Subject: low jack for machine levelling and bridge bearings

We level heavy machines and change bridge bearings, often in gaps that an ordinary jack can't enter. We want a hydraulic cylinder jack for this work, fed through a hose from our hand pumps. We expect to take 3,000 a year.

It has to slide into a 66 mm gap and lift at least 23 mm, so that we can push in a 20 mm packing plate with a little room to spare. The first 10 mm is the heavy part, up to 18 tonnes. After that 8 tonnes is enough. When the pump's valve is opened, the load should push the jack down again.

One person places it at arm's length, so please keep it under 3.5 kg. Nothing should stand out beyond 90 mm in width or 170 mm in length with the hose off.

The pumps give 700 bar, limited by a relief valve, and have 60 cm³ of usable oil. Our hoses end in the female half of the 1/4 inch, 700 bar screw coupling to ISO 14540: 1-18 UNS thread, 15.9 mm nose, 30 mm across the outside. The jack stands on the same flat plate that the hose lies on. Some of our brackets have two M8 tapped holes, 45 mm apart, and it should bolt down to those as well.

It works outdoors in rain and grit. No oil may run out when the hose is off, and both halves of the connection must stay clean when they are apart, with nothing loose to lose.

People will pump it to the end of its lift with no load on it, at full pressure, and it must survive that. We proof test every jack at 1.25 times working pressure, and expect 5,000 full-load lifts from each.

**Design reasoning**

**How much bore, and how many stages**

Eighteen tonnes is 177 kN. At 700 bar (70 N/mm²) that needs 2,520 mm², a 56.7 mm bore. I take 60 mm, a common seal size, which gives 70 × 2,827 = 198 kN. Eight tonnes needs a 37.8 mm bore.

The simple layout is one piston. Its height adds up to an 11 mm floor, 0.5 mm of oil gap, 20 mm for guide foot, seal and stop flange, 23 mm of stroke, a 12.5 mm stop ring and 1.5 mm of rod standing proud: 68.5 mm, too tall for a 66 mm gap. It would also take 2,827 × 23 = 65 cm³ of oil, and the pump has 60.

The load falls after 10 mm, so I can use two stages, one inside the other. A sleeve runs in the 60 mm bore, and a plunger runs in a 40 mm bore inside the sleeve. Each travels 13 mm. The larger area moves first, carrying the plunger with it; then the plunger rises alone with 70 × 1,257 = 88 kN. The jack is 64 mm closed and 90 mm extended, and takes 36.8 + 16.3 = 53 cm³. It could be built 4 mm lower, but 86 mm extended would give only 20 mm of lift from a 66 mm gap, and only 7 mm of that under 18 tonnes. So body, sleeve and sleeve floor have 4 mm more, for 0.2 kg.

I leave out a return spring. Between the body and the plunger it would have to pass through the sleeve's floor, just where the plunger stands.

**Stopping 198 kN with no load on top**

Pumped empty to its end, the jack has to hold its own thrust. A circlip in a 60 mm bore has a groove about 1.5 mm deep, or 290 mm² of shoulder: 683 MPa, more than the roughly 650 MPa yield of a tempered body. It wouldn't guide the sleeve either. A screwed stop ring, M64×1.5 with about four and a half turns bearing, does both jobs.

The sleeve's flange lands on a flat of 384 mm² at 515 MPa, and the plunger's flange lands under the sleeve's lip on 169 mm² at 520 MPa. Both flats depend on the chamfers. The ring's 2.5 mm chamfer clears the sleeve's 2.5 mm root radius, and the lip's 1.2 mm chamfer clears the plunger's 1.2 mm root. With smaller chamfers the edges would ride up the radii before the flats met.

The plunger has to enter the sleeve from one end. If it entered from the top, under a screwed-in lip, an M44 thread would leave less than 3 mm of wall in the 50 mm rod. From below, the 60 mm foot leaves up to 7.9 mm round the thread. So the lip is solid and the floor is screwed in. On the first stage the floor's thread carries what the plunger's own oil doesn't: 198 − 88 = 110 kN, on nearly six turns.

**Steel, and where the oil goes**

The mass limit leaves room for steel, so all the highly loaded pieces are 42CrMo4. The body is 79 mm across two flats, since a full 100 mm round would break the 90 mm width. At the oil undercut 9 mm of wall remains at the flats. The thick-wall formula gives 277 MPa there at 700 bar, and 346 MPa at proof pressure. The sleeve, 40 mm inside and 49.88 mm outside, sees 322 and 403 MPa. It swells by about 0.06 mm in diameter, so I give it 0.12 mm of play. The plunger has 0.06 mm.

The bore sits 9 mm off centre, away from the hose. On centre, the port's drilled recess would break into the bore, and the counterbores for the M8 screws would cut into the stop ring's thread. As placed, they keep 7 mm from it.

A 4 mm hole leads from the port to a rounded undercut at the foot of the bore, below the seal. Each stage stands on a 32 mm pad, 0.5 mm high, so oil can get under it. Bought polyurethane cups with acetal backup rings seal the stages, and nitrile lip wipers keep grit out.

**The hose connection, close to the ground**

The hose half is 30 mm across, so I put the coupler's axis 15.5 mm above the base, which leaves 0.5 mm. An 8 mm ball closes the nose, held by a spring, and the hose's own valve pushes it open. A stem stops the ball after 1.5 mm, so oil coming from the pump can't drive it fully back and let the hose's valve shut.

For the port I weigh a taper thread against a parallel one. A taper thread seals by wedging, and its depth varies. The retainer's head has only 0.5 mm of room behind the coupler, so I want a fixed depth: G3/8 with a copper ring on a flat seat. Tightening to 75 Nm gives about 75 / (0.2 × 0.0167) = 22.5 kN. Oil over the full 15 mm pushes back with 12.4 kN. The remaining 10.1 kN still presses the ring at 171 MPa, against 70 MPa in the oil.

A polyethylene dust cap screws over the nose, and its threaded end plugs the hose half. A soft strap ties it to the coupler's neck. Once the hose is carried away, its half needs a cap of its own, so a second cap and strap go into the box. The strap's slit eye has 93 mm of edge, against 94 mm round the hose half, so it stretches over the half and stays on the hose behind it.

**Making 3,000 a year**

The body is sawn from 100 mm tempered bar, whose surface forms the round ends; a forging die isn't needed for so plain a shape. It is milled, drilled, turned off centre for the bore, ground and powder coated. Bore, cone seat and thread are cut in one chucking so that the ring sits true. The stop ring's thread in the body and the floor's thread in the sleeve are larger than the bores behind them, so the seals pass without being cut, over 20 degree lead-ins.

Sleeve and plunger are turned, hardened, ground and blackened, with rounded shoulder roots. Ring and floor are turned from tempered stock and blackened. The coupler is turned in two chuckings, its hexagon is milled, and it is zinc plated with the valve bore plugged. The retainer is turned from free-cutting steel, and the valve spring is coiled with closed ends. Cap and strap are injection moulded, two of each for every jack, and the cap's inside thread is tapped afterwards, which saves an unscrewing core.

**Putting it together**

Backup rings and cups go onto the sleeve and plunger, and wipers into the lip and the stop ring. The plunger enters the sleeve from below and the floor is screwed in behind it with a pin spanner and thread locker. This group drops into the body and the stop ring closes it. Ball, spring and retainer go into the coupler. Its thread is taped against water, the cap and its strap are put on, and the coupler is tightened onto its copper ring. Then the cap comes off while the jack is bled and tested. The hose's cap and strap are packed with it.

**Check against the brief**

- 66 mm gap: met, 64 mm.
- Lift of 23 mm: met, 90 − 66 = 24 mm from that gap.
- 18 tonnes over 10 mm, then 8 tonnes: met by thrust, 198 kN and then 88 kN, before seal friction; met in travel, 13 − 2 = 11 mm in that gap and then 13 mm.
- 3.5 kg: met, about 3.1 kg: 2.0 for the body and 1.1 for the rest.
- 90 mm wide, 170 mm long: met, about 82 mm over the strap and 152 mm over the cap.
- 60 cm³ of oil: not shown yet. The strokes take 53 cm³, and compression at 700 bar about 2 cm³ more. Whether the other 5 cm³ cover the hose has to be worked out from its length and swelling.
- M8 holes 45 mm apart: met, 9 mm holes at 2 × 22.5 = 45 mm.
- Hose coupling: thread and nose follow the given sizes; the fit and the valve opening are to be tested on a hose half.
- Oil kept in, nothing loose: provided for by ball and strap; leakage to be tested.
- Both halves kept clean: provided for by a cap and strap on each; the hose's pair is to be tested on a hose half.
- Rain and grit: wipers, cap and tape are to be tested. Blackening alone won't stop rust, so the rods need plating unless you agree to oil them, which is still to be asked.
- Lowering: not shown yet. Returning oil pushes the ball toward its seat, and only a stop in the hose half can hold it open. I have to measure that stop, and change the valve if it gives too little. Empty, the stages must be pushed home, with perhaps 300 N; to be tested.
- Pumping empty to the end: to be tested. The flats hold, but I expect small spots in the body to yield the first time, at the floor corner, the oil hole's edge and the thread relief. The stop ring's thread then carries 198 / 4.5 = 44 kN a turn, and its fatigue life must be worked out before release.
- Proof at 875 bar: to be tested. Against the stops the flats would reach about 650 MPa, close to the yield of the stop ring's tempered steel, so this test needs a loading frame, off the stops. I still have to ask whether you test that way; if not, the flats must grow. With oil over its full 15 mm, a coupler tightened to 60 Nm would leave the port's copper ring only about 42 MPa against 87.5 MPa of oil, and leak. At 75 Nm it keeps 22.5 − 15.5 = 7 kN, or 119 MPa. That assumes a friction factor of 0.2; at 0.25 it presses no harder than 60 Nm does here, so the torque must be set from measured friction. I would try the crush and watch it for leaks.
- 5,000 full-load lifts: to be tested. The first thread root in the sleeve's floor joint may limit life; with little more than three turns my estimate is about 8,000. Lives scatter wider than that, and a torn thread drops the load. So the floor's added 4 mm is thread, and a turn carries 110 / 5.8 = 19 kN on average instead of 35 kN. The first root still takes the most, and only the test will show its life.

The low height has a price in guiding. At full lift the guides span only about 30 and 19 mm, so the load must be square. A load that tilts could slip off, so the plunger's top needs a sunk tilting saddle, to be tested. This need is missed. I still have to work out how the saddle is held and kept free of grit, how far it may stand proud in the 2 mm left under the gap, and what wall the plunger keeps round it under 198 kN. The blackened rods need wiping and oiling after rain. The copper ring has to be renewed whenever the coupler has been out, and a taper-threaded coupler must never be screwed into this port. One could catch and blow out, so ours must be pinned in. This is missed too: inside the port the coupler's wall is only 2.5 mm, from the root of its outer thread down to the retainer's thread, with full oil pressure behind it. I still have to find a pin that withstands a spanner, spares this wall and comes out again for a new copper ring.

The model below shows the jack's own cap and strap, not the hose's pair, which is the same. It still lacks the saddle and the pin, and both hold up its release.

design.py (build123d, millimetres) builds the pieces and their assembly, and ends with product, the parts list, where each made piece names the folder of its shop programs. Its other words: bodies: what moves as one, the first standing still; joins: how the copies of a body hold; joints: a tree, each at 0 in the pose drawn; holds_by: the pair that keeps a setting, or hand, or load; flexible: thin and springy; stops: copies that meet at the end of a range; springs: their two ends; order: each copy with the way it comes from, and how far; show: about six seconds of the product at work; comes_out: pulls right out; slings: cloth or cord fast to two bodies; in_place: wound, tied or threaded where it sits; carries: the load of its use; yearly: how many are made in a year; spec: the ratings, loads, sizes and flows of such a product.

FILE: design.py
"""Low-profile two-stage hydraulic ram, returned by the load. At 700 bar it lifts 20 tons through 13 mm, then 9 tons through 13 mm more."""
from math import ceil, cos, pi, radians, sqrt, tan

from build123d import *


# Body
BODY_D, BODY_W, BODY_H = 100, 79, 60
CORNER_R, EDGE_R = 5, 1.5
BORE_X = 9
BORE_D, FLOOR_Z = 60, 11
GALLERY_D, GALLERY_R, GALLERY_ANGLE = 61, 4.5, 20  # rounded undercut between floor and wall: oil gallery and grinding relief
MOUNT_X, MOUNT_Y, MOUNT_CBORE_D = -31.5, 22.5, 14
MOUNT_D, MOUNT_CBORE_H = 9, 30  # for ISO 4762 M8 screws
PORT_Z = 15.5
PORT_D, PORT_PITCH, PORT_CORE_D, PORT_SINK_D = 16.66, 1.337, 15.2, 17.5
PORT_THREAD_H, PORT_SEAT_H, RECESS_D, RECESS_H, OIL_D = 12.5, 15, 12, 16.5, 4  # the recess clears the retainer's head
WASHER_D, WASHER_BORE, WASHER_T = 15, 12, 1.5  # soft copper ring, caged by the port's core and crushed by the coupler at 75 Nm

# Shared by both stages
PRESSURE, STROKE = 700, 13  # working pressure in bar, and the stroke of each stage
PITCH, RELIEF_R, RELIEF_FLAT, RELIEF_OVER = 1.5, 1.5, 0.8, 0.2  # fine threads and their round reliefs
LEAD_W, LEAD_ANGLE = 0.75, 20  # lead-in for the seals; toward the thread the seat widens at 45 degrees, with no ledge
CUP_S, CUP_H, CUP_LIP, BACKUP_H = 4, 5, 0.3, 1.5  # U-cup seals 52x60x5 and 32x40x5
SCARF_ANGLE, SCARF_W = 30, 0.2  # cut through the backup rings
GLAND_H, GLAND_R = CUP_H + 0.5 + BACKUP_H, 0.8  # seal groove
WIPER_S, WIPER_H, WIPER_LIP, WIPER_GRIP = 2, 2.5, 0.8, 0.2  # endless lip wipers 50x54x2.5 and 31.5x35.5x2.5
WIPER_W, WIPER_GAP = 2.65, 0.75  # their groove, and the gap round the rod in which the lip stands
PAD_D, PAD_H = 32, 0.5  # each stage lands on a pad, round which the oil gets under it
CHAMFER, BREAK, ROOT_R = 1, 0.3, 0.4  # thread starts, broken edges, shoulder roots
LEAD_H = LEAD_W / tan(radians(LEAD_ANGLE))

# Sleeve, the first stage, and its floor
SLEEVE_D, SLEEVE_TOP, SLEEVE_R = 50, 62.5, 2
SLEEVE_PLAY = 0.12  # off the shaft, with room for the sleeve to swell
SLEEVE_Z, SLEEVE_FOOT_H, SLEEVE_LAND_H, INNER_D = FLOOR_Z + PAD_H, 11, 6, 40  # the foot guides in oil and holds the floor's thread
FOOT_CHAMFER, SLEEVE_ROOT_R, LIP_ROOT_R, LIP_COVER = 3, 2.5, 1.5, 1
DISC_D, DISC_H = 44, 14.5  # M44x1.5
DISC_HOLE_D, DISC_HOLE_X = 4, 15.5  # for the oil and a pin spanner
SLEEVE_H, SLEEVE_ROD_D = SLEEVE_TOP - SLEEVE_Z, SLEEVE_D - SLEEVE_PLAY
SLEEVE_FLANGE_H = SLEEVE_FOOT_H + GLAND_H + SLEEVE_LAND_H
LIP_WIPER_H = SLEEVE_H - LIP_COVER - WIPER_W

# Plunger, the second stage
PLUNGER_D, PLUNGER_TOP, PLUNGER_R = 31.5, 64, 1.5
GRIP_DS, GRIP_R, GRIP_H = (11, 22), 0.75, 0.2
PLUNGER_PLAY = 0.06  # off the shaft
PLUNGER_FOOT_H, PLUNGER_LAND_H, PLUNGER_ROOT_R, TOE_CHAMFER = 4, 4, 1.2, 0.5  # the foot guides in oil
PLUNGER_Z = FLOOR_Z + DISC_H
PLUNGER_H, PLUNGER_ROD_D = PLUNGER_TOP - PLUNGER_Z, PLUNGER_D - PLUNGER_PLAY
PLUNGER_FLANGE_H = PLUNGER_FOOT_H + GLAND_H + PLUNGER_LAND_H
SEAT_H = PLUNGER_Z - SLEEVE_Z
LIP_H = SEAT_H + PLUNGER_FLANGE_H + STROKE

# Stop ring
RING_D, RING_TOP = 64, 61  # its thread, M64x1.5
RING_DISH_W, RING_DISH_H = 2, 0.5
PIN_D, PIN_R, PIN_ANGLE = 2, 29, -16
PIN_H, RING_COVER = 4, 1.3
RING_Z = SLEEVE_Z + SLEEVE_FLANGE_H + STROKE
RING_H = RING_TOP - RING_Z
RING_WIPER_H = RING_H - RING_COVER - WIPER_W

# End stops
RING_CHAMFER, LIP_CHAMFER, FLANGE_CHAMFER = SLEEVE_ROOT_R, PLUNGER_ROOT_R, LIP_ROOT_R  # each clears the root it faces, so the stages land on flats

# Male half of the screw coupler; heights along its axis, from the body's wall outward
HEX_AF, HEX_D, HEX_FROM, HEX_TO, HEX_CHAMFER, HEX_ANGLE = 27, 30, 7.5, 16.5, 0.5, -7.5
COLLAR_D, COLLAR_TO, NECK_D, NECK_FROM = 26.5, 18, 20, 6
TAIL_FROM, TAIL_TO, TIP_D, TIP_H = WASHER_T - PORT_SEAT_H, 3, 14.8, 3  # its plain tip bears on the copper ring
UNION_D, UNION_PITCH, NOSE_D = 25.4, 1.411, 15.9  # 1-18 UNS and nose of the 1/4 inch 700 bar screw coupling (ISO 14540)
UNION_TO, UNION_RELIEF_D, UNION_RELIEF_W, NOSE_TO, NOSE_R = 28, 23.2, 2.5, 42, 1.5
VALVE_D, SEAT_D, SEAT_LIP, CONE_ANGLE = 9, 7, 0.8, 60
BALL_D, BALL_LIFT = 8, 1.5  # it stands proud of the nose, so that it and the ball in the hose's half push each other open
CONE_FROM = NOSE_TO - SEAT_LIP - (VALVE_D - SEAT_D) / 2 / tan(radians(CONE_ANGLE / 2))
BALL_AT = NOSE_TO - SEAT_LIP - sqrt(BALL_D**2 - SEAT_D**2) / 2
TAPE_D = 19

# Retainer and valve spring
RETAINER_D, RETAINER_PITCH, RETAINER_H, RETAINER_TAP_H = 10, 1, 13, 15  # M10x1
RETAINER_CHAMFER, RETAINER_RELIEF_D, RETAINER_RELIEF_W = 0.7, 8.4, 2
HEAD_D, HEAD_H, SLOT_W, SLOT_H = 11.5, 2.5, 1.5, 1.2
SHANK_D, SHANK_H, STEM_D = 7, 33.5, 4  # the stem stops the ball, so that returning oil cannot shut the other valve
WAY_D, WAY_H, CROSS_D, CROSS_AT = 4, 19, 3.5, 16.5
SPRING_D, WIRE_D, SPRING_COILS, SPRING_FREE = 6.7, 0.7, 9, 22
STEM_H = BALL_AT - BALL_D / 2 - BALL_LIFT - TAIL_FROM
SPRING_H = BALL_AT - sqrt(BALL_D**2 - (SPRING_D - 2 * WIRE_D) ** 2) / 2 - TAIL_FROM - SHANK_H

# Dust cap; heights from its mouth
CAP_D, SKIRT_H, GROOVE_D, GROOVE_W, FLANGE_H, FACE_DRAFT = 28.5, 15.5, 24.5, 2.3, 2, 8
FLANGE_R = 0.8
RIBS, RIB_R, RIB_H, RIB_FROM, RIB_ANGLE = 6, 2, 0.8, 1, 171
PLUG_D, PLUG_DEPTH, PLUG_TURNS = 24.5, 0.8, 4  # 1-18 UNS with low crests, plugs the hose's half
PLUG_FROM, PLUG_TO, CAP_H = 21, 27.5, 34
PLUG_ROOT_D = PLUG_D - 2 * PLUG_DEPTH
CAP_WALL, CAP_DRAFT, CAP_BORE_D, CAP_BORE_H = 2, 0.6, 24, 13.5
CAP_THREAD_H = 11  # tapped after moulding instead of formed on an unscrewing core

# Tether, moulded as an untwisted loop instead of flat
STRAP_W, STRAP_T, STRAP_DRAFT, STRAP_ANGLE, STRAP_EDGE_R = 12, 2, 0.6, 4, 0.4
CAP_EYE_D, CAP_HOLE_D, NECK_EYE_D, NECK_HOLE_D, NECK_EYE_AT, EYE_BLEND_R = 31, 25, 28, 20, 3, 8
KEY_W, CAP_KEY_TO, NECK_KEY_TO = 3.5, 16, 25
KNEE_AT, KNEE_R, KNEE_ANGLE, BOW_R, BOW_ANGLE = 13, 12, 34, 100, 15
SEAM_AT, SEAM_OUT = 0.25, 0.7  # fine ridge across the strap, a quarter of the way along its bow
CAP_EYE_AT = COLLAR_TO + SKIRT_H + GROOVE_W / 2


def section(points):
    """Half section for a turned piece, from (diameter, height) corners; a third number rounds the corner."""
    with BuildSketch(Plane.XZ) as sketch:
        with BuildLine():
            Polyline([(p[0] / 2, p[1]) for p in points], close=True)
        make_face()
        for d, z, r in (p for p in points if len(p) == 3):
            fillet(sketch.vertices().sort_by_distance((d / 2, z))[0], r)
    return sketch.sketch


def minor(d, pitch):
    """Bore for an inside thread."""
    return round(d - 1.08 * pitch, 1)


def point_h(d):
    """Height of a 118 degree drill point."""
    return d / 2 / tan(radians(59))


def drilled(d, start, end):
    """Section of a blind hole with its drill point."""
    return section([(0, start), (d, start), (d, end), (0, end + point_h(d) * (1 if end > start else -1))])


def wiper_groove(d, z):
    """From the gap above the groove down to the guide."""
    return [(d + 2 * WIPER_GAP, z + WIPER_W), (d + 2 * WIPER_S, z + WIPER_W), (d + 2 * WIPER_S, z), (d, z)]


def gland(bore, play, z):
    """Seal groove of a stage, between its foot and its stop flange."""
    land, groove = bore - play, bore - 2 * CUP_S
    return [(land, z - BREAK), (land - 2 * BREAK, z), (groove, z, GLAND_R), (groove, z + GLAND_H, GLAND_R), (land, z + GLAND_H)]


def socket(d, bore, z, way):
    """Thread relief, cone seat and seal lead-in, from the thread's core on to the bore; the thread lies on the side of z that way points to."""
    core, seat, relief = minor(d, PITCH), bore + 2 * LEAD_W, d + RELIEF_OVER
    near = z + way * (relief - seat) / 2
    far = near + way * (RELIEF_FLAT + 2 * RELIEF_R * tan(pi / 8))
    return [(core, far + way * (relief - core) / 2), (relief, far, RELIEF_R), (relief, near, RELIEF_R), (seat, z), (bore, z - way * LEAD_H)]


def cone(d, bore, z, way):
    """End of a thread that is screwed into such a socket, and centres in its seat."""
    seat = bore + 2 * LEAD_W
    return [(seat, z), (d, z + way * (d - seat) / 2, RELIEF_R)]


def gallery():
    corner = GALLERY_D + 2 * GALLERY_R * (1 / tan(radians(90 - GALLERY_ANGLE) / 2) - 1)
    return [(BORE_D, FLOOR_Z + (corner - BORE_D) / 2 / tan(radians(GALLERY_ANGLE))), (corner, FLOOR_Z, GALLERY_R)]


def thread_room(d, mouth, end):
    """Section of an inside thread with its broken edge."""
    return section([(0, mouth), (d + 2 * BREAK, mouth), (d, mouth + BREAK * (1 if end > mouth else -1)), (d, end), (0, end)])


RING_SOCKET, DISC_SOCKET = socket(RING_D, BORE_D, RING_Z, 1), socket(DISC_D, INNER_D, SEAT_H, -1)
RING_THREAD_END, DISC_THREAD_END = ((far[1] + near[1]) / 2 for _, far, near, _, _ in (RING_SOCKET, DISC_SOCKET))
PORT = Plane((-BODY_D / 2, 0, PORT_Z), x_dir=(0, -1, 0), z_dir=(-1, 0, 0))


def make_body():
    with BuildPart() as body:
        with BuildSketch() as outline:
            Circle(BODY_D / 2)
            Rectangle(2 * BODY_D, BODY_W, mode=Mode.INTERSECT)
            fillet(outline.vertices().filter_by(lambda v: abs(v.Y) > 1), CORNER_R)
        extrude(amount=BODY_H)
        fillet(body.edges().filter_by(Plane.XY), EDGE_R)
        with Locations((MOUNT_X, MOUNT_Y, BODY_H), (MOUNT_X, -MOUNT_Y, BODY_H)):
            CounterBoreHole(MOUNT_D / 2, MOUNT_CBORE_D / 2, MOUNT_CBORE_H)
            CounterSinkHole(MOUNT_D / 2, MOUNT_CBORE_D / 2 + BREAK, counter_sink_angle=90)
        bore = section([(0, BODY_H), (minor(RING_D, PITCH), BODY_H), *RING_SOCKET, *gallery(), (0, FLOOR_Z)])
        for cut in (bore, thread_room(RING_D, BODY_H, RING_THREAD_END)):
            revolve(Pos(BORE_X, 0) * cut, Axis((BORE_X, 0, 0), (0, 0, 1)), mode=Mode.SUBTRACT)
        port = section([(0, 0), (PORT_SINK_D, 0), (PORT_D, (PORT_D - PORT_SINK_D) / 2), (PORT_D, -PORT_THREAD_H),
                        (PORT_CORE_D, -PORT_THREAD_H), (PORT_CORE_D, -PORT_SEAT_H), (0, -PORT_SEAT_H)])
        for cut in (port, drilled(RECESS_D, 0, -RECESS_H)):
            revolve(PORT * cut, Axis(PORT.origin, PORT.z_dir), mode=Mode.SUBTRACT)
        with Locations(PORT):
            Hole(OIL_D / 2, BODY_D / 2)
    return body.part


def make_stop_ring():
    with BuildPart() as ring:
        revolve(section([(SLEEVE_D + 2 * RING_CHAMFER, 0), *cone(RING_D, BORE_D, 0, 1), (RING_D, RING_H - CHAMFER), (RING_D - 2 * CHAMFER, RING_H),
                         (SLEEVE_D + 2 * RING_DISH_W, RING_H), (SLEEVE_D + 2 * WIPER_GAP, RING_H - RING_DISH_H),
                         *wiper_groove(SLEEVE_D, RING_WIPER_H), (SLEEVE_D, RING_CHAMFER)]))
        for x in (PIN_R, -PIN_R):
            revolve(Pos(x, 0) * drilled(PIN_D, RING_H, RING_H - PIN_H), Axis((x, 0, 0), (0, 0, 1)), mode=Mode.SUBTRACT)
    return ring.part


def make_sleeve():
    land = BORE_D - SLEEVE_PLAY
    outside = [(land - 2 * FOOT_CHAMFER, 0), (land, FOOT_CHAMFER), *gland(BORE_D, SLEEVE_PLAY, SLEEVE_FOOT_H), (land, SLEEVE_FLANGE_H - BREAK),
               (land - 2 * BREAK, SLEEVE_FLANGE_H), (SLEEVE_ROD_D, SLEEVE_FLANGE_H, SLEEVE_ROOT_R), (SLEEVE_ROD_D, SLEEVE_H, SLEEVE_R)]
    lip = [(PLUNGER_D + 2 * WIPER_GAP, SLEEVE_H), *wiper_groove(PLUNGER_D, LIP_WIPER_H),
           (PLUNGER_D, LIP_H + LIP_CHAMFER), (PLUNGER_D + 2 * LIP_CHAMFER, LIP_H), (INNER_D, LIP_H, LIP_ROOT_R)]
    with BuildPart() as sleeve:
        revolve(section([*outside, *lip, *DISC_SOCKET[::-1], (minor(DISC_D, PITCH), 0)]))
        revolve(thread_room(DISC_D, 0, DISC_THREAD_END), mode=Mode.SUBTRACT)
    return sleeve.part


def make_sleeve_floor():
    with BuildPart() as disc:
        revolve(section([(0, DISC_H), *cone(DISC_D, INNER_D, DISC_H, -1), (DISC_D, PAD_H + CHAMFER), (DISC_D - 2 * CHAMFER, PAD_H),
                         (PAD_D + 2 * PAD_H, PAD_H), (PAD_D, 0), (0, 0)]))
        with PolarLocations(DISC_HOLE_X, 2):
            Hole(DISC_HOLE_D / 2)
    return disc.part


def make_plunger():
    land = INNER_D - PLUNGER_PLAY
    foot = [(0, 0), (PAD_D, 0), (PAD_D + 2 * PAD_H, PAD_H), (land - 2 * TOE_CHAMFER, PAD_H), (land, PAD_H + TOE_CHAMFER)]
    top = [(land, PLUNGER_FLANGE_H - FLANGE_CHAMFER), (land - 2 * FLANGE_CHAMFER, PLUNGER_FLANGE_H), (PLUNGER_ROD_D, PLUNGER_FLANGE_H, PLUNGER_ROOT_R),
           (PLUNGER_ROD_D, PLUNGER_H, PLUNGER_R), (0, PLUNGER_H)]
    with BuildPart() as plunger:
        revolve(section(foot + gland(INNER_D, PLUNGER_PLAY, PLUNGER_FOOT_H) + top))
        with Locations((0, 0, PLUNGER_H + GRIP_R - GRIP_H)):
            for d in GRIP_DS:
                Torus(d / 2, GRIP_R, mode=Mode.SUBTRACT)
    return plunger.part


def make_cup(bore):
    """U-cup, lips down and spread as sold."""
    inner, mid, lip = bore - 2 * CUP_S, bore - CUP_S, 2 * CUP_LIP
    with BuildPart() as cup:
        revolve(section([(inner, CUP_H), (inner, CUP_H / 2), (inner - lip, 0.6), (inner + 1.6, 0), (mid, CUP_H / 2, 0.5),
                         (bore - 1.6, 0), (bore + lip, 0.6), (bore, CUP_H / 2), (bore, CUP_H)]))
    return cup.part


def make_backup(bore):
    inner = bore - 2 * CUP_S
    with BuildPart() as backup:
        revolve(section([(inner, 0), (bore, 0), (bore, BACKUP_H), (inner, BACKUP_H, GLAND_R)]))
        with Locations(Location(((bore - CUP_S) / 2, 0, BACKUP_H / 2), (SCARF_ANGLE, 0, 0))):
            Box(2 * CUP_S, 4 * CUP_S, SCARF_W, mode=Mode.SUBTRACT)
    return backup.part


def make_wiper(d):
    """Lip up and closed in as sold. It scrapes dirt off the rod, and lifts to let out the air above the flange."""
    outer, top = d + 2 * WIPER_S, WIPER_H + WIPER_LIP
    with BuildPart() as wiper:
        revolve(section([(d + WIPER_GAP, 0), (outer, 0), (outer, WIPER_H), (d + 2 * WIPER_GAP, WIPER_H), (d + WIPER_GAP, top),
                         (d - 2 * WIPER_GRIP, top - WIPER_GRIP), (d + WIPER_GAP, WIPER_H / 2)]))
    return wiper.part


def make_spring():
    with BuildPart() as spring:
        with BuildSketch():
            Circle(SPRING_D / 2)
            Circle(SPRING_D / 2 - WIRE_D, mode=Mode.SUBTRACT)
        extrude(amount=SPRING_H)
    return spring.part


def make_tape():
    """The turns that stay outside the port."""
    with BuildPart() as tape:
        revolve(section([(PORT_D, 0), (TAPE_D, CHAMFER), (TAPE_D, NECK_FROM), (PORT_D, NECK_FROM)]))
    return tape.part


def make_washer():
    with BuildPart() as washer:
        revolve(section([(WASHER_BORE, 0), (WASHER_D, 0), (WASHER_D, WASHER_T), (WASHER_BORE, WASHER_T)]))
    return washer.part


def pipe_end():
    start = TAIL_FROM + TIP_H
    return [(TIP_D, TAIL_FROM), (TIP_D, start), (PORT_D, start + (PORT_D - TIP_D) / 2), (PORT_D, NECK_FROM), (NECK_D, HEX_FROM)]


def make_coupler():
    tail = [(0, TAIL_FROM), *pipe_end()]
    hexagon = [(HEX_AF, HEX_FROM), (HEX_D, HEX_FROM + HEX_CHAMFER), (HEX_D, HEX_TO - HEX_CHAMFER)]
    union = [(COLLAR_D, HEX_TO), (COLLAR_D, COLLAR_TO), (UNION_RELIEF_D, COLLAR_TO), (UNION_RELIEF_D, COLLAR_TO + UNION_RELIEF_W),
             (UNION_D, COLLAR_TO + UNION_RELIEF_W), (UNION_D, UNION_TO - CHAMFER), (UNION_D - 2 * CHAMFER, UNION_TO)]
    nose = [(NOSE_D, UNION_TO, ROOT_R), (NOSE_D, NOSE_TO, NOSE_R), (0, NOSE_TO)]
    valve = [(0, TAIL_FROM), (VALVE_D, TAIL_FROM), (VALVE_D, CONE_FROM), (SEAT_D, NOSE_TO - SEAT_LIP), (SEAT_D, NOSE_TO), (0, NOSE_TO)]
    with BuildPart() as coupler:
        revolve(section(tail + hexagon + union + nose))
        with BuildSketch(Plane.XY.offset(TAIL_FROM)):
            RegularPolygon(HEX_AF / 2, 6, major_radius=False)
        extrude(amount=NOSE_TO - TAIL_FROM, mode=Mode.INTERSECT)
        revolve(section(valve), mode=Mode.SUBTRACT)
        with Locations((0, 0, TAIL_FROM)):
            Hole(RETAINER_D / 2, RETAINER_TAP_H)
    return coupler.part


def make_retainer():
    with BuildPart() as retainer:
        revolve(section([(0, -HEAD_H), (HEAD_D, -HEAD_H), (HEAD_D, 0), (RETAINER_RELIEF_D, 0), (RETAINER_RELIEF_D, RETAINER_RELIEF_W),
                         (RETAINER_D, RETAINER_RELIEF_W), (RETAINER_D, RETAINER_H - RETAINER_CHAMFER), (RETAINER_D - 2 * RETAINER_CHAMFER, RETAINER_H),
                         (SHANK_D, RETAINER_H), (SHANK_D, SHANK_H), (STEM_D, SHANK_H), (STEM_D, STEM_H), (0, STEM_H)]))
        revolve(drilled(WAY_D, -HEAD_H, WAY_H), mode=Mode.SUBTRACT)
        with Locations(Plane((0, 0, CROSS_AT), z_dir=(0, 1, 0))):
            Hole(CROSS_D / 2)
        with Locations((0, 0, -HEAD_H)):
            Box(2 * HEAD_D, SLOT_W, 2 * SLOT_H, mode=Mode.SUBTRACT)
    return retainer.part

def make_ball():
    with BuildPart() as ball:
        Sphere(BALL_D / 2)
    return ball.part


def dome(d, base, top):
    """Section of a spherical dome."""
    r = ((d / 2) ** 2 + (top - base) ** 2) / (2 * (top - base))
    with BuildSketch(Plane.XZ) as sketch:
        with BuildLine():
            RadiusArc((0, top), (d / 2, base), r)
            Polyline((d / 2, base), (0, base), (0, top))
        make_face()
    return sketch.sketch

def make_cap_outside():
    flange, front, lean = SKIRT_H + GROOVE_W, SKIRT_H + GROOVE_W + FLANGE_H, tan(radians(FACE_DRAFT)) / 2
    with BuildPart() as rib:
        with Locations((CAP_D / 2 + RIB_H - RIB_R, 0, RIB_FROM)):
            Cylinder(RIB_R, SKIRT_H - RIB_FROM, align=(Align.CENTER, Align.CENTER, Align.MIN))
        fillet(rib.edges().sort_by(Axis.Z)[0], RIB_R - 0.5)
    with BuildPart() as turn:
        with BuildLine():
            Helix(UNION_PITCH, UNION_PITCH, PLUG_D / 2)
        with BuildSketch(Plane.XZ), Locations((PLUG_D / 2, 0)):
            Polygon((0, 0.15), (-PLUG_DEPTH - 0.05, 0.64), (-PLUG_DEPTH - 0.05, -0.64), (0, -0.15), align=None)
        sweep(is_frenet=True)
    with BuildPart() as cap:
        revolve(section([(0, 0), (CAP_D, 0), (CAP_D, front - lean * (CAP_D - PLUG_ROOT_D), FLANGE_R),
                         (PLUG_ROOT_D, front, ROOT_R), (PLUG_ROOT_D, PLUG_TO), (0, PLUG_TO)]))
        revolve(dome(PLUG_ROOT_D, PLUG_TO, CAP_H))
        with PolarLocations(0, RIBS):
            add(rib)
        revolve(section([(GROOVE_D, SKIRT_H, ROOT_R), (2 * GROOVE_D, SKIRT_H - lean * GROOVE_D),
                         (2 * GROOVE_D, flange + lean * GROOVE_D), (GROOVE_D, flange, ROOT_R)]), mode=Mode.SUBTRACT)
        for k in range(PLUG_TURNS):
            with Locations((0, 0, PLUG_FROM + k * UNION_PITCH)):
                add(turn)
    return cap.part


def make_cap_inside():
    taper, d, top = 2 * tan(radians(CAP_DRAFT)), PLUG_ROOT_D - 2 * CAP_WALL, PLUG_TO - CAP_WALL / 2
    with BuildPart() as room:
        revolve(section([(0, 0), (CAP_BORE_D + taper * CAP_THREAD_H, 0), (CAP_BORE_D, CAP_THREAD_H), (CAP_BORE_D, CAP_BORE_H, 0.8),
                         (d + 1, CAP_BORE_H + 1.5, 0.8), (d, top), (0, top)]))
        revolve(dome(d, top, CAP_H - CAP_WALL))
    return room.part


def make_dust_cap():
    with BuildPart() as cap:
        add(make_cap_outside())
        add(make_cap_inside(), mode=Mode.SUBTRACT)
        Cylinder(UNION_D / 2, 2 * CAP_THREAD_H, mode=Mode.SUBTRACT)
    return cap.part


def make_tether_loop():
    """The loop with both eyes still closed. X runs along the coupler's axis, the strap stands out toward +Y."""
    knee, bow = cos(radians(KNEE_ANGLE)), cos(radians(KNEE_ANGLE + BOW_ANGLE))
    loop_r = (CAP_EYE_AT - NECK_EYE_AT - KNEE_R * (1 - knee) - BOW_R * (knee - bow)) / (1 + bow)
    far, middle = CAP_EYE_D, (CAP_EYE_AT + NECK_EYE_AT) / 2
    with BuildPart() as envelope:
        for d, way in ((CAP_EYE_D, 1), (NECK_EYE_D, -1)):
            with BuildSketch(Plane.YZ.offset(middle)) as outline:
                Circle(d / 2)
                Rectangle(2 * far, STRAP_W, align=(Align.MIN, Align.CENTER))
                fillet(outline.vertices().filter_by(lambda v: 0 < v.X < far), EYE_BLEND_R)
            extrude(amount=way * far)
    with BuildPart() as seam:
        with BuildSketch():
            Circle(STRAP_T / 4)
        extrude(amount=STRAP_W / 2 - STRAP_EDGE_R, both=True, taper=STRAP_DRAFT)
    with BuildPart() as tether:
        with BuildLine() as path:
            line = Line((CAP_EYE_AT, -far), (CAP_EYE_AT, KNEE_AT))
            for r, angle in ((KNEE_R, KNEE_ANGLE), (BOW_R, BOW_ANGLE), (loop_r, 180 - KNEE_ANGLE - BOW_ANGLE)):
                line = JernArc(line @ 1, line % 1, r, angle)
            Line(line @ 1, (NECK_EYE_AT, -far))
        rim = STRAP_T / 2 - far * tan(radians(STRAP_DRAFT))
        with BuildSketch(Plane.XZ.offset(far)), Locations((CAP_EYE_AT, 0)):
            Polygon((STRAP_T / 2, 0), (rim, far), (-rim, far), (-STRAP_T / 2, 0), (-rim, -far), (rim, -far), align=None)
        sweep(path=path.wire())
        add(envelope, mode=Mode.INTERSECT)
        fillet(tether.edges().filter_by(lambda e: abs(e.center().Z) > STRAP_W / 2 - 0.1), STRAP_EDGE_R)
        bow = path.edges().filter_by(GeomType.CIRCLE).sort_by(SortBy.RADIUS)[-1]
        with Locations(Plane(bow @ SEAM_AT, x_dir=bow % SEAM_AT, z_dir=(0, 0, 1))), Locations((0, -SEAM_OUT)):
            add(seam)
    return tether.part


def keyhole(d, reach, at):
    with BuildSketch(Plane.YZ.offset(at)) as sketch:
        Circle(d / 2)
        Rectangle(reach, KEY_W, align=(Align.MIN, Align.CENTER))
    return sketch.sketch


KEYHOLES = (CAP_HOLE_D, CAP_KEY_TO, CAP_EYE_AT), (NECK_HOLE_D, NECK_KEY_TO, NECK_EYE_AT)


def make_tether():
    with BuildPart() as tether:
        add(make_tether_loop())
        for hole in KEYHOLES:
            extrude(keyhole(*hole), STRAP_T, both=True, mode=Mode.SUBTRACT)
    return tether.part


def on_bore(z, angle=0):
    return Location((BORE_X, 0, z), (0, 0, angle))


def on_port(z, angle=0):
    return PORT.location * Location((0, 0, z), (0, 0, angle))


def port_point(z):
    return [-BODY_D / 2 - z, 0, PORT_Z]


def thrust(bore):
    """Newtons at the working pressure."""
    return round(PRESSURE / 10 * pi * bore**2 / 4)


def thread(male, d, pitch, start, end):
    return {"male": male, "d": d, "pitch": pitch, "from": start, "to": end}


SLEEVE_SEAL_Z = SLEEVE_Z + SLEEVE_FOOT_H + GLAND_H - BACKUP_H
PLUNGER_SEAL_Z = PLUNGER_Z + PLUNGER_FOOT_H + GLAND_H - BACKUP_H

if __name__ == "__main__":
    assembly = Compound(children=[
        Location() * make_body(),  # Body-1
        on_bore(RING_Z, PIN_ANGLE) * make_stop_ring(),  # Stop ring-1
        on_bore(RING_Z + RING_WIPER_H) * make_wiper(SLEEVE_D),  # Sleeve wiper-1
        on_bore(SLEEVE_Z) * make_sleeve(),  # Sleeve-1
        on_bore(SLEEVE_SEAL_Z - CUP_H) * make_cup(BORE_D),  # Sleeve seal-1
        on_bore(SLEEVE_SEAL_Z) * make_backup(BORE_D),  # Sleeve backup ring-1
        on_bore(FLOOR_Z) * make_sleeve_floor(),  # Sleeve floor-1
        on_bore(SLEEVE_Z + LIP_WIPER_H) * make_wiper(PLUNGER_D),  # Plunger wiper-1
        on_bore(PLUNGER_Z) * make_plunger(),  # Plunger-1
        on_bore(PLUNGER_SEAL_Z - CUP_H) * make_cup(INNER_D),  # Plunger seal-1
        on_bore(PLUNGER_SEAL_Z) * make_backup(INNER_D),  # Plunger backup ring-1
        on_port(-PORT_SEAT_H) * make_washer(),  # Port seal-1
        on_port(0, HEX_ANGLE) * make_coupler(),  # Coupler-1
        on_port(BALL_AT) * make_ball(),  # Check ball-1
        on_port(TAIL_FROM + SHANK_H) * make_spring(),  # Valve spring-1
        on_port(TAIL_FROM) * make_retainer(),  # Retainer-1
        on_port(0) * make_tape(),  # Thread tape-1
        on_port(COLLAR_TO, RIB_ANGLE) * make_dust_cap(),  # Dust cap-1
        Location(PORT.origin, (-STRAP_ANGLE, 0, 180)) * make_tether(),  # Tether-1
    ])

UP, DOWN, OUT, IN = [0, 0, 1], [0, 0, -1], [-1, 0, 0], [1, 0, 0]
CAP_OFF = 360 * ceil((NOSE_TO - COLLAR_TO + 1) / UNION_PITCH)
product = {
    "name": "Low-profile two-stage hydraulic ram, 20 ton",
    "yearly": 3000,
    "pieces": {
        "Body": {"folder": "body", "material": "alloy steel 42CrMo4", "finish": "#f2ae18 paint",
                 "threads": [thread(False, RING_D, PITCH, [BORE_X, 0, BODY_H], [BORE_X, 0, RING_THREAD_END]),
                             thread(False, PORT_D, PORT_PITCH, port_point(0), port_point(-PORT_THREAD_H))]},
        "Stop ring": {"folder": "stop_ring", "material": "alloy steel 42CrMo4", "finish": "blackened steel",
                      "threads": [thread(True, RING_D, PITCH, [0, 0, 0], [0, 0, RING_H])]},
        "Sleeve": {"folder": "sleeve", "material": "alloy steel 42CrMo4", "finish": "blackened steel",
                   "threads": [thread(False, DISC_D, PITCH, [0, 0, 0], [0, 0, DISC_THREAD_END])]},
        "Sleeve floor": {"folder": "sleeve_floor", "material": "alloy steel 42CrMo4", "finish": "blackened steel",
                         "threads": [thread(True, DISC_D, PITCH, [0, 0, PAD_H], [0, 0, DISC_H])]},
        "Plunger": {"folder": "plunger", "material": "alloy steel 42CrMo4", "finish": "blackened steel"},
        "Coupler": {"folder": "coupler", "material": "alloy steel 42CrMo4", "finish": "zinc steel",
                    "threads": [thread(True, PORT_D, PORT_PITCH, [0, 0, TAIL_FROM + TIP_H], [0, 0, TAIL_TO]),
                                thread(True, UNION_D, UNION_PITCH, [0, 0, COLLAR_TO + UNION_RELIEF_W], [0, 0, UNION_TO]),
                                thread(False, RETAINER_D, RETAINER_PITCH, [0, 0, TAIL_FROM], [0, 0, TAIL_FROM + RETAINER_TAP_H])]},
        "Retainer": {"folder": "retainer", "material": "free-cutting steel 11SMnPb30", "finish": "steel",
                     "threads": [thread(True, RETAINER_D, RETAINER_PITCH, [0, 0, RETAINER_RELIEF_W], [0, 0, RETAINER_H])]},
        "Valve spring": {"folder": "valve_spring", "material": "spring steel", "finish": "steel"},
        "Dust cap": {"folder": "dust_cap", "material": "HDPE", "finish": "#f8d020 plastic",
                     "threads": [thread(False, UNION_D, UNION_PITCH, [0, 0, 0], [0, 0, CAP_THREAD_H])]},
        "Tether": {"folder": "tether", "material": "TPE", "finish": "#f8d020 plastic"},
        "Check ball": {"bought": f"BALL {BALL_D}"},
        "Sleeve wiper": {"bought": "nitrile lip wiper 50x54x2.5", "material": "rubber NBR", "finish": "black rubber", "grams": 1},
        "Plunger wiper": {"bought": "nitrile lip wiper 31.5x35.5x2.5", "material": "rubber NBR", "finish": "black rubber", "grams": 0.6},
        "Sleeve seal": {"bought": "polyurethane U-cup seal 52x60x5", "material": "TPU", "finish": "blue plastic", "grams": 3.7},
        "Plunger seal": {"bought": "polyurethane U-cup seal 32x40x5", "material": "TPU", "finish": "blue plastic", "grams": 2.4},
        "Sleeve backup ring": {"bought": "acetal backup ring 52x60x1.5, scarf cut", "material": "acetal (POM)", "finish": "white plastic", "grams": 1.5, "flexible": True},
        "Plunger backup ring": {"bought": "acetal backup ring 32x40x1.5, scarf cut", "material": "acetal (POM)", "finish": "white plastic", "grams": 0.9, "flexible": True},
        "Port seal": {"bought": "annealed copper sealing washer 12x15x1.5", "material": "copper", "finish": "copper", "grams": 0.9},
        "Thread tape": {"bought": "PTFE thread seal tape", "material": "PTFE", "finish": "#e6dcc0 plastic", "grams": 0.5, "flexible": True},
    },
    "bodies": {
        "frame": ["Body-1"],
        "sleeve": ["Sleeve-1", "Sleeve floor-1", "Sleeve seal-1", "Sleeve backup ring-1", "Plunger wiper-1"],
        "plunger": ["Plunger-1", "Plunger seal-1", "Plunger backup ring-1"],
        "ball": ["Check ball-1"],
        "cap": ["Dust cap-1"],
    },
    "joins": [
        ["Sleeve floor-1", "Sleeve-1", "glue"], ["Stop ring-1", "Body-1", "glue"], ["Retainer-1", "Coupler-1", "glue"],
        # The cups have no barb: they are stretched over the foot and shrink into their grooves
        ["Sleeve seal-1", "Sleeve-1", "snap"], ["Plunger seal-1", "Plunger-1", "snap"],
        ["Thread tape-1", "Coupler-1", "tie"],
    ],
    "joints": [
        # Oil drives the stages, the larger one first; nothing keeps them from turning as they slide
        {"name": "first stage", "type": "slide", "on": "frame", "moves": "sleeve", "at": [BORE_X, 0, RING_Z], "axis": UP, "range": [0, STROKE], "holds_by": "load"},
        {"name": "second stage", "type": "slide", "on": "sleeve", "moves": "plunger", "at": [BORE_X, 0, RING_Z], "axis": UP, "range": [0, STROKE], "holds_by": "load"},
        {"name": "valve", "type": "slide", "on": "frame", "moves": "ball", "at": port_point(BALL_AT), "axis": IN, "range": [0, BALL_LIFT]},
        # The cap leaves its thread after 7 turns, and is then drawn straight off the nose
        {"name": "cap", "type": "screw", "on": "frame", "moves": "cap", "at": port_point(COLLAR_TO), "axis": OUT, "pitch": UNION_PITCH,
         "range": [0, CAP_OFF], "comes_out": True},
    ],
    "stops": [
        {"joint": "first stage", "at": 0, "between": ["Sleeve floor-1", "Body-1"]},
        {"joint": "first stage", "at": STROKE, "between": ["Sleeve-1", "Stop ring-1"]},
        {"joint": "second stage", "at": 0, "between": ["Plunger-1", "Sleeve floor-1"]},
        {"joint": "second stage", "at": STROKE, "between": ["Plunger-1", "Sleeve-1"]},
        {"joint": "valve", "at": 0, "between": ["Check ball-1", "Coupler-1"]},
        {"joint": "valve", "at": BALL_LIFT, "between": ["Check ball-1", "Retainer-1"]},
        {"joint": "cap", "at": 0, "between": ["Dust cap-1", "Coupler-1"]},
    ],
    "springs": [{"copy": "Valve spring-1", "from": ["frame", port_point(TAIL_FROM + SHANK_H)], "to": ["ball", port_point(TAIL_FROM + SHANK_H + SPRING_H)]}],
    "slings": [["Tether-1", "frame", "cap"]],  # not fast to either: its eyes swivel on the coupler's neck and in the cap's groove
    "order": [  # cups, backup rings and wipers are stretched, sprung or folded into their grooves, not slid straight in
        {"put": ["Body-1"]},
        {"group": "stages", "steps": [
            {"put": ["Sleeve-1"]},
            {"put": ["Sleeve backup ring-1"], "from": DOWN, "travel": 20},
            {"put": ["Sleeve seal-1"], "from": DOWN, "travel": 20},
            {"put": ["Plunger wiper-1"], "from": UP, "travel": 15},
            {"group": "plunger", "steps": [
                {"put": ["Plunger-1"]},
                {"put": ["Plunger backup ring-1"], "from": DOWN, "travel": 20},
                {"put": ["Plunger seal-1"], "from": DOWN, "travel": 20}]},
            {"put": ["@plunger"], "from": DOWN, "travel": 60},
            {"put": ["Sleeve floor-1"], "from": DOWN, "travel": 20}]},
        {"put": ["@stages"], "from": UP, "travel": 55},
        {"group": "ring", "steps": [{"put": ["Stop ring-1"]}, {"put": ["Sleeve wiper-1"], "from": UP, "travel": 15}]},
        {"put": ["@ring"], "from": UP, "travel": 25},
        {"group": "coupler", "steps": [
            {"put": ["Coupler-1"]},
            {"put": ["Check ball-1"], "from": IN, "travel": 60},
            {"put": ["Valve spring-1"], "from": IN, "travel": 55},
            {"put": ["Retainer-1"], "from": IN, "travel": 50},
            {"put": ["Thread tape-1"], "in_place": "wound"},
            {"put": ["Dust cap-1"], "from": OUT, "travel": 30},
            {"put": ["Tether-1"], "in_place": "opened"}]},
        {"put": ["Port seal-1"], "from": OUT, "travel": 20},
        {"put": ["@coupler"], "from": OUT, "travel": 20},
    ],
    "show": [
        {"move": {"cap": 0}, "seconds": 0.3},
        {"move": {"cap": CAP_OFF}, "seconds": 0.6},
        {"move": {"valve": BALL_LIFT}, "seconds": 0.3},
        {"move": {"first stage": STROKE}, "seconds": 1.6},
        {"move": {"second stage": STROKE}, "seconds": 1},
        {"move": {"second stage": 0}, "seconds": 0.9},
        {"move": {"first stage": 0}, "seconds": 1.1},
        {"move": {"valve": 0}, "seconds": 0.3},
    ],
    "carries": [{"on": ["Plunger-1"], "newtons": 196000}],  # 20 tons, up to the end of the first stage
    "spec": {
        "size": [BODY_D + COLLAR_TO + CAP_H, None, PLUNGER_TOP],
        "mates": [["Body-1", "G3/8"], ["Body-1", f"holes {2 * MOUNT_Y:g}"], ["Coupler-1", "1-18"]],
        "loads": [{"in": "Body-1", "bar": PRESSURE}, {"in": "Sleeve-1", "bar": PRESSURE}, {"in": "Coupler-1", "bar": PRESSURE},
                  {"joint": "first stage", "newtons": thrust(BORE_D)}, {"joint": "second stage", "newtons": thrust(INNER_D)}],
        "flows": [{"of": "oil", "bar": PRESSURE, "in": [-BODY_D / 2 - NOSE_TO + SEAT_LIP / 4, 0, PORT_Z + SEAT_D / 2 - 0.2],
                   "out": [BORE_X + DISC_HOLE_X, 0, PLUNGER_Z - 1], "open": {"valve": BALL_LIFT}, "shut": {"valve": 0}, "bore": 3}],
    },
}
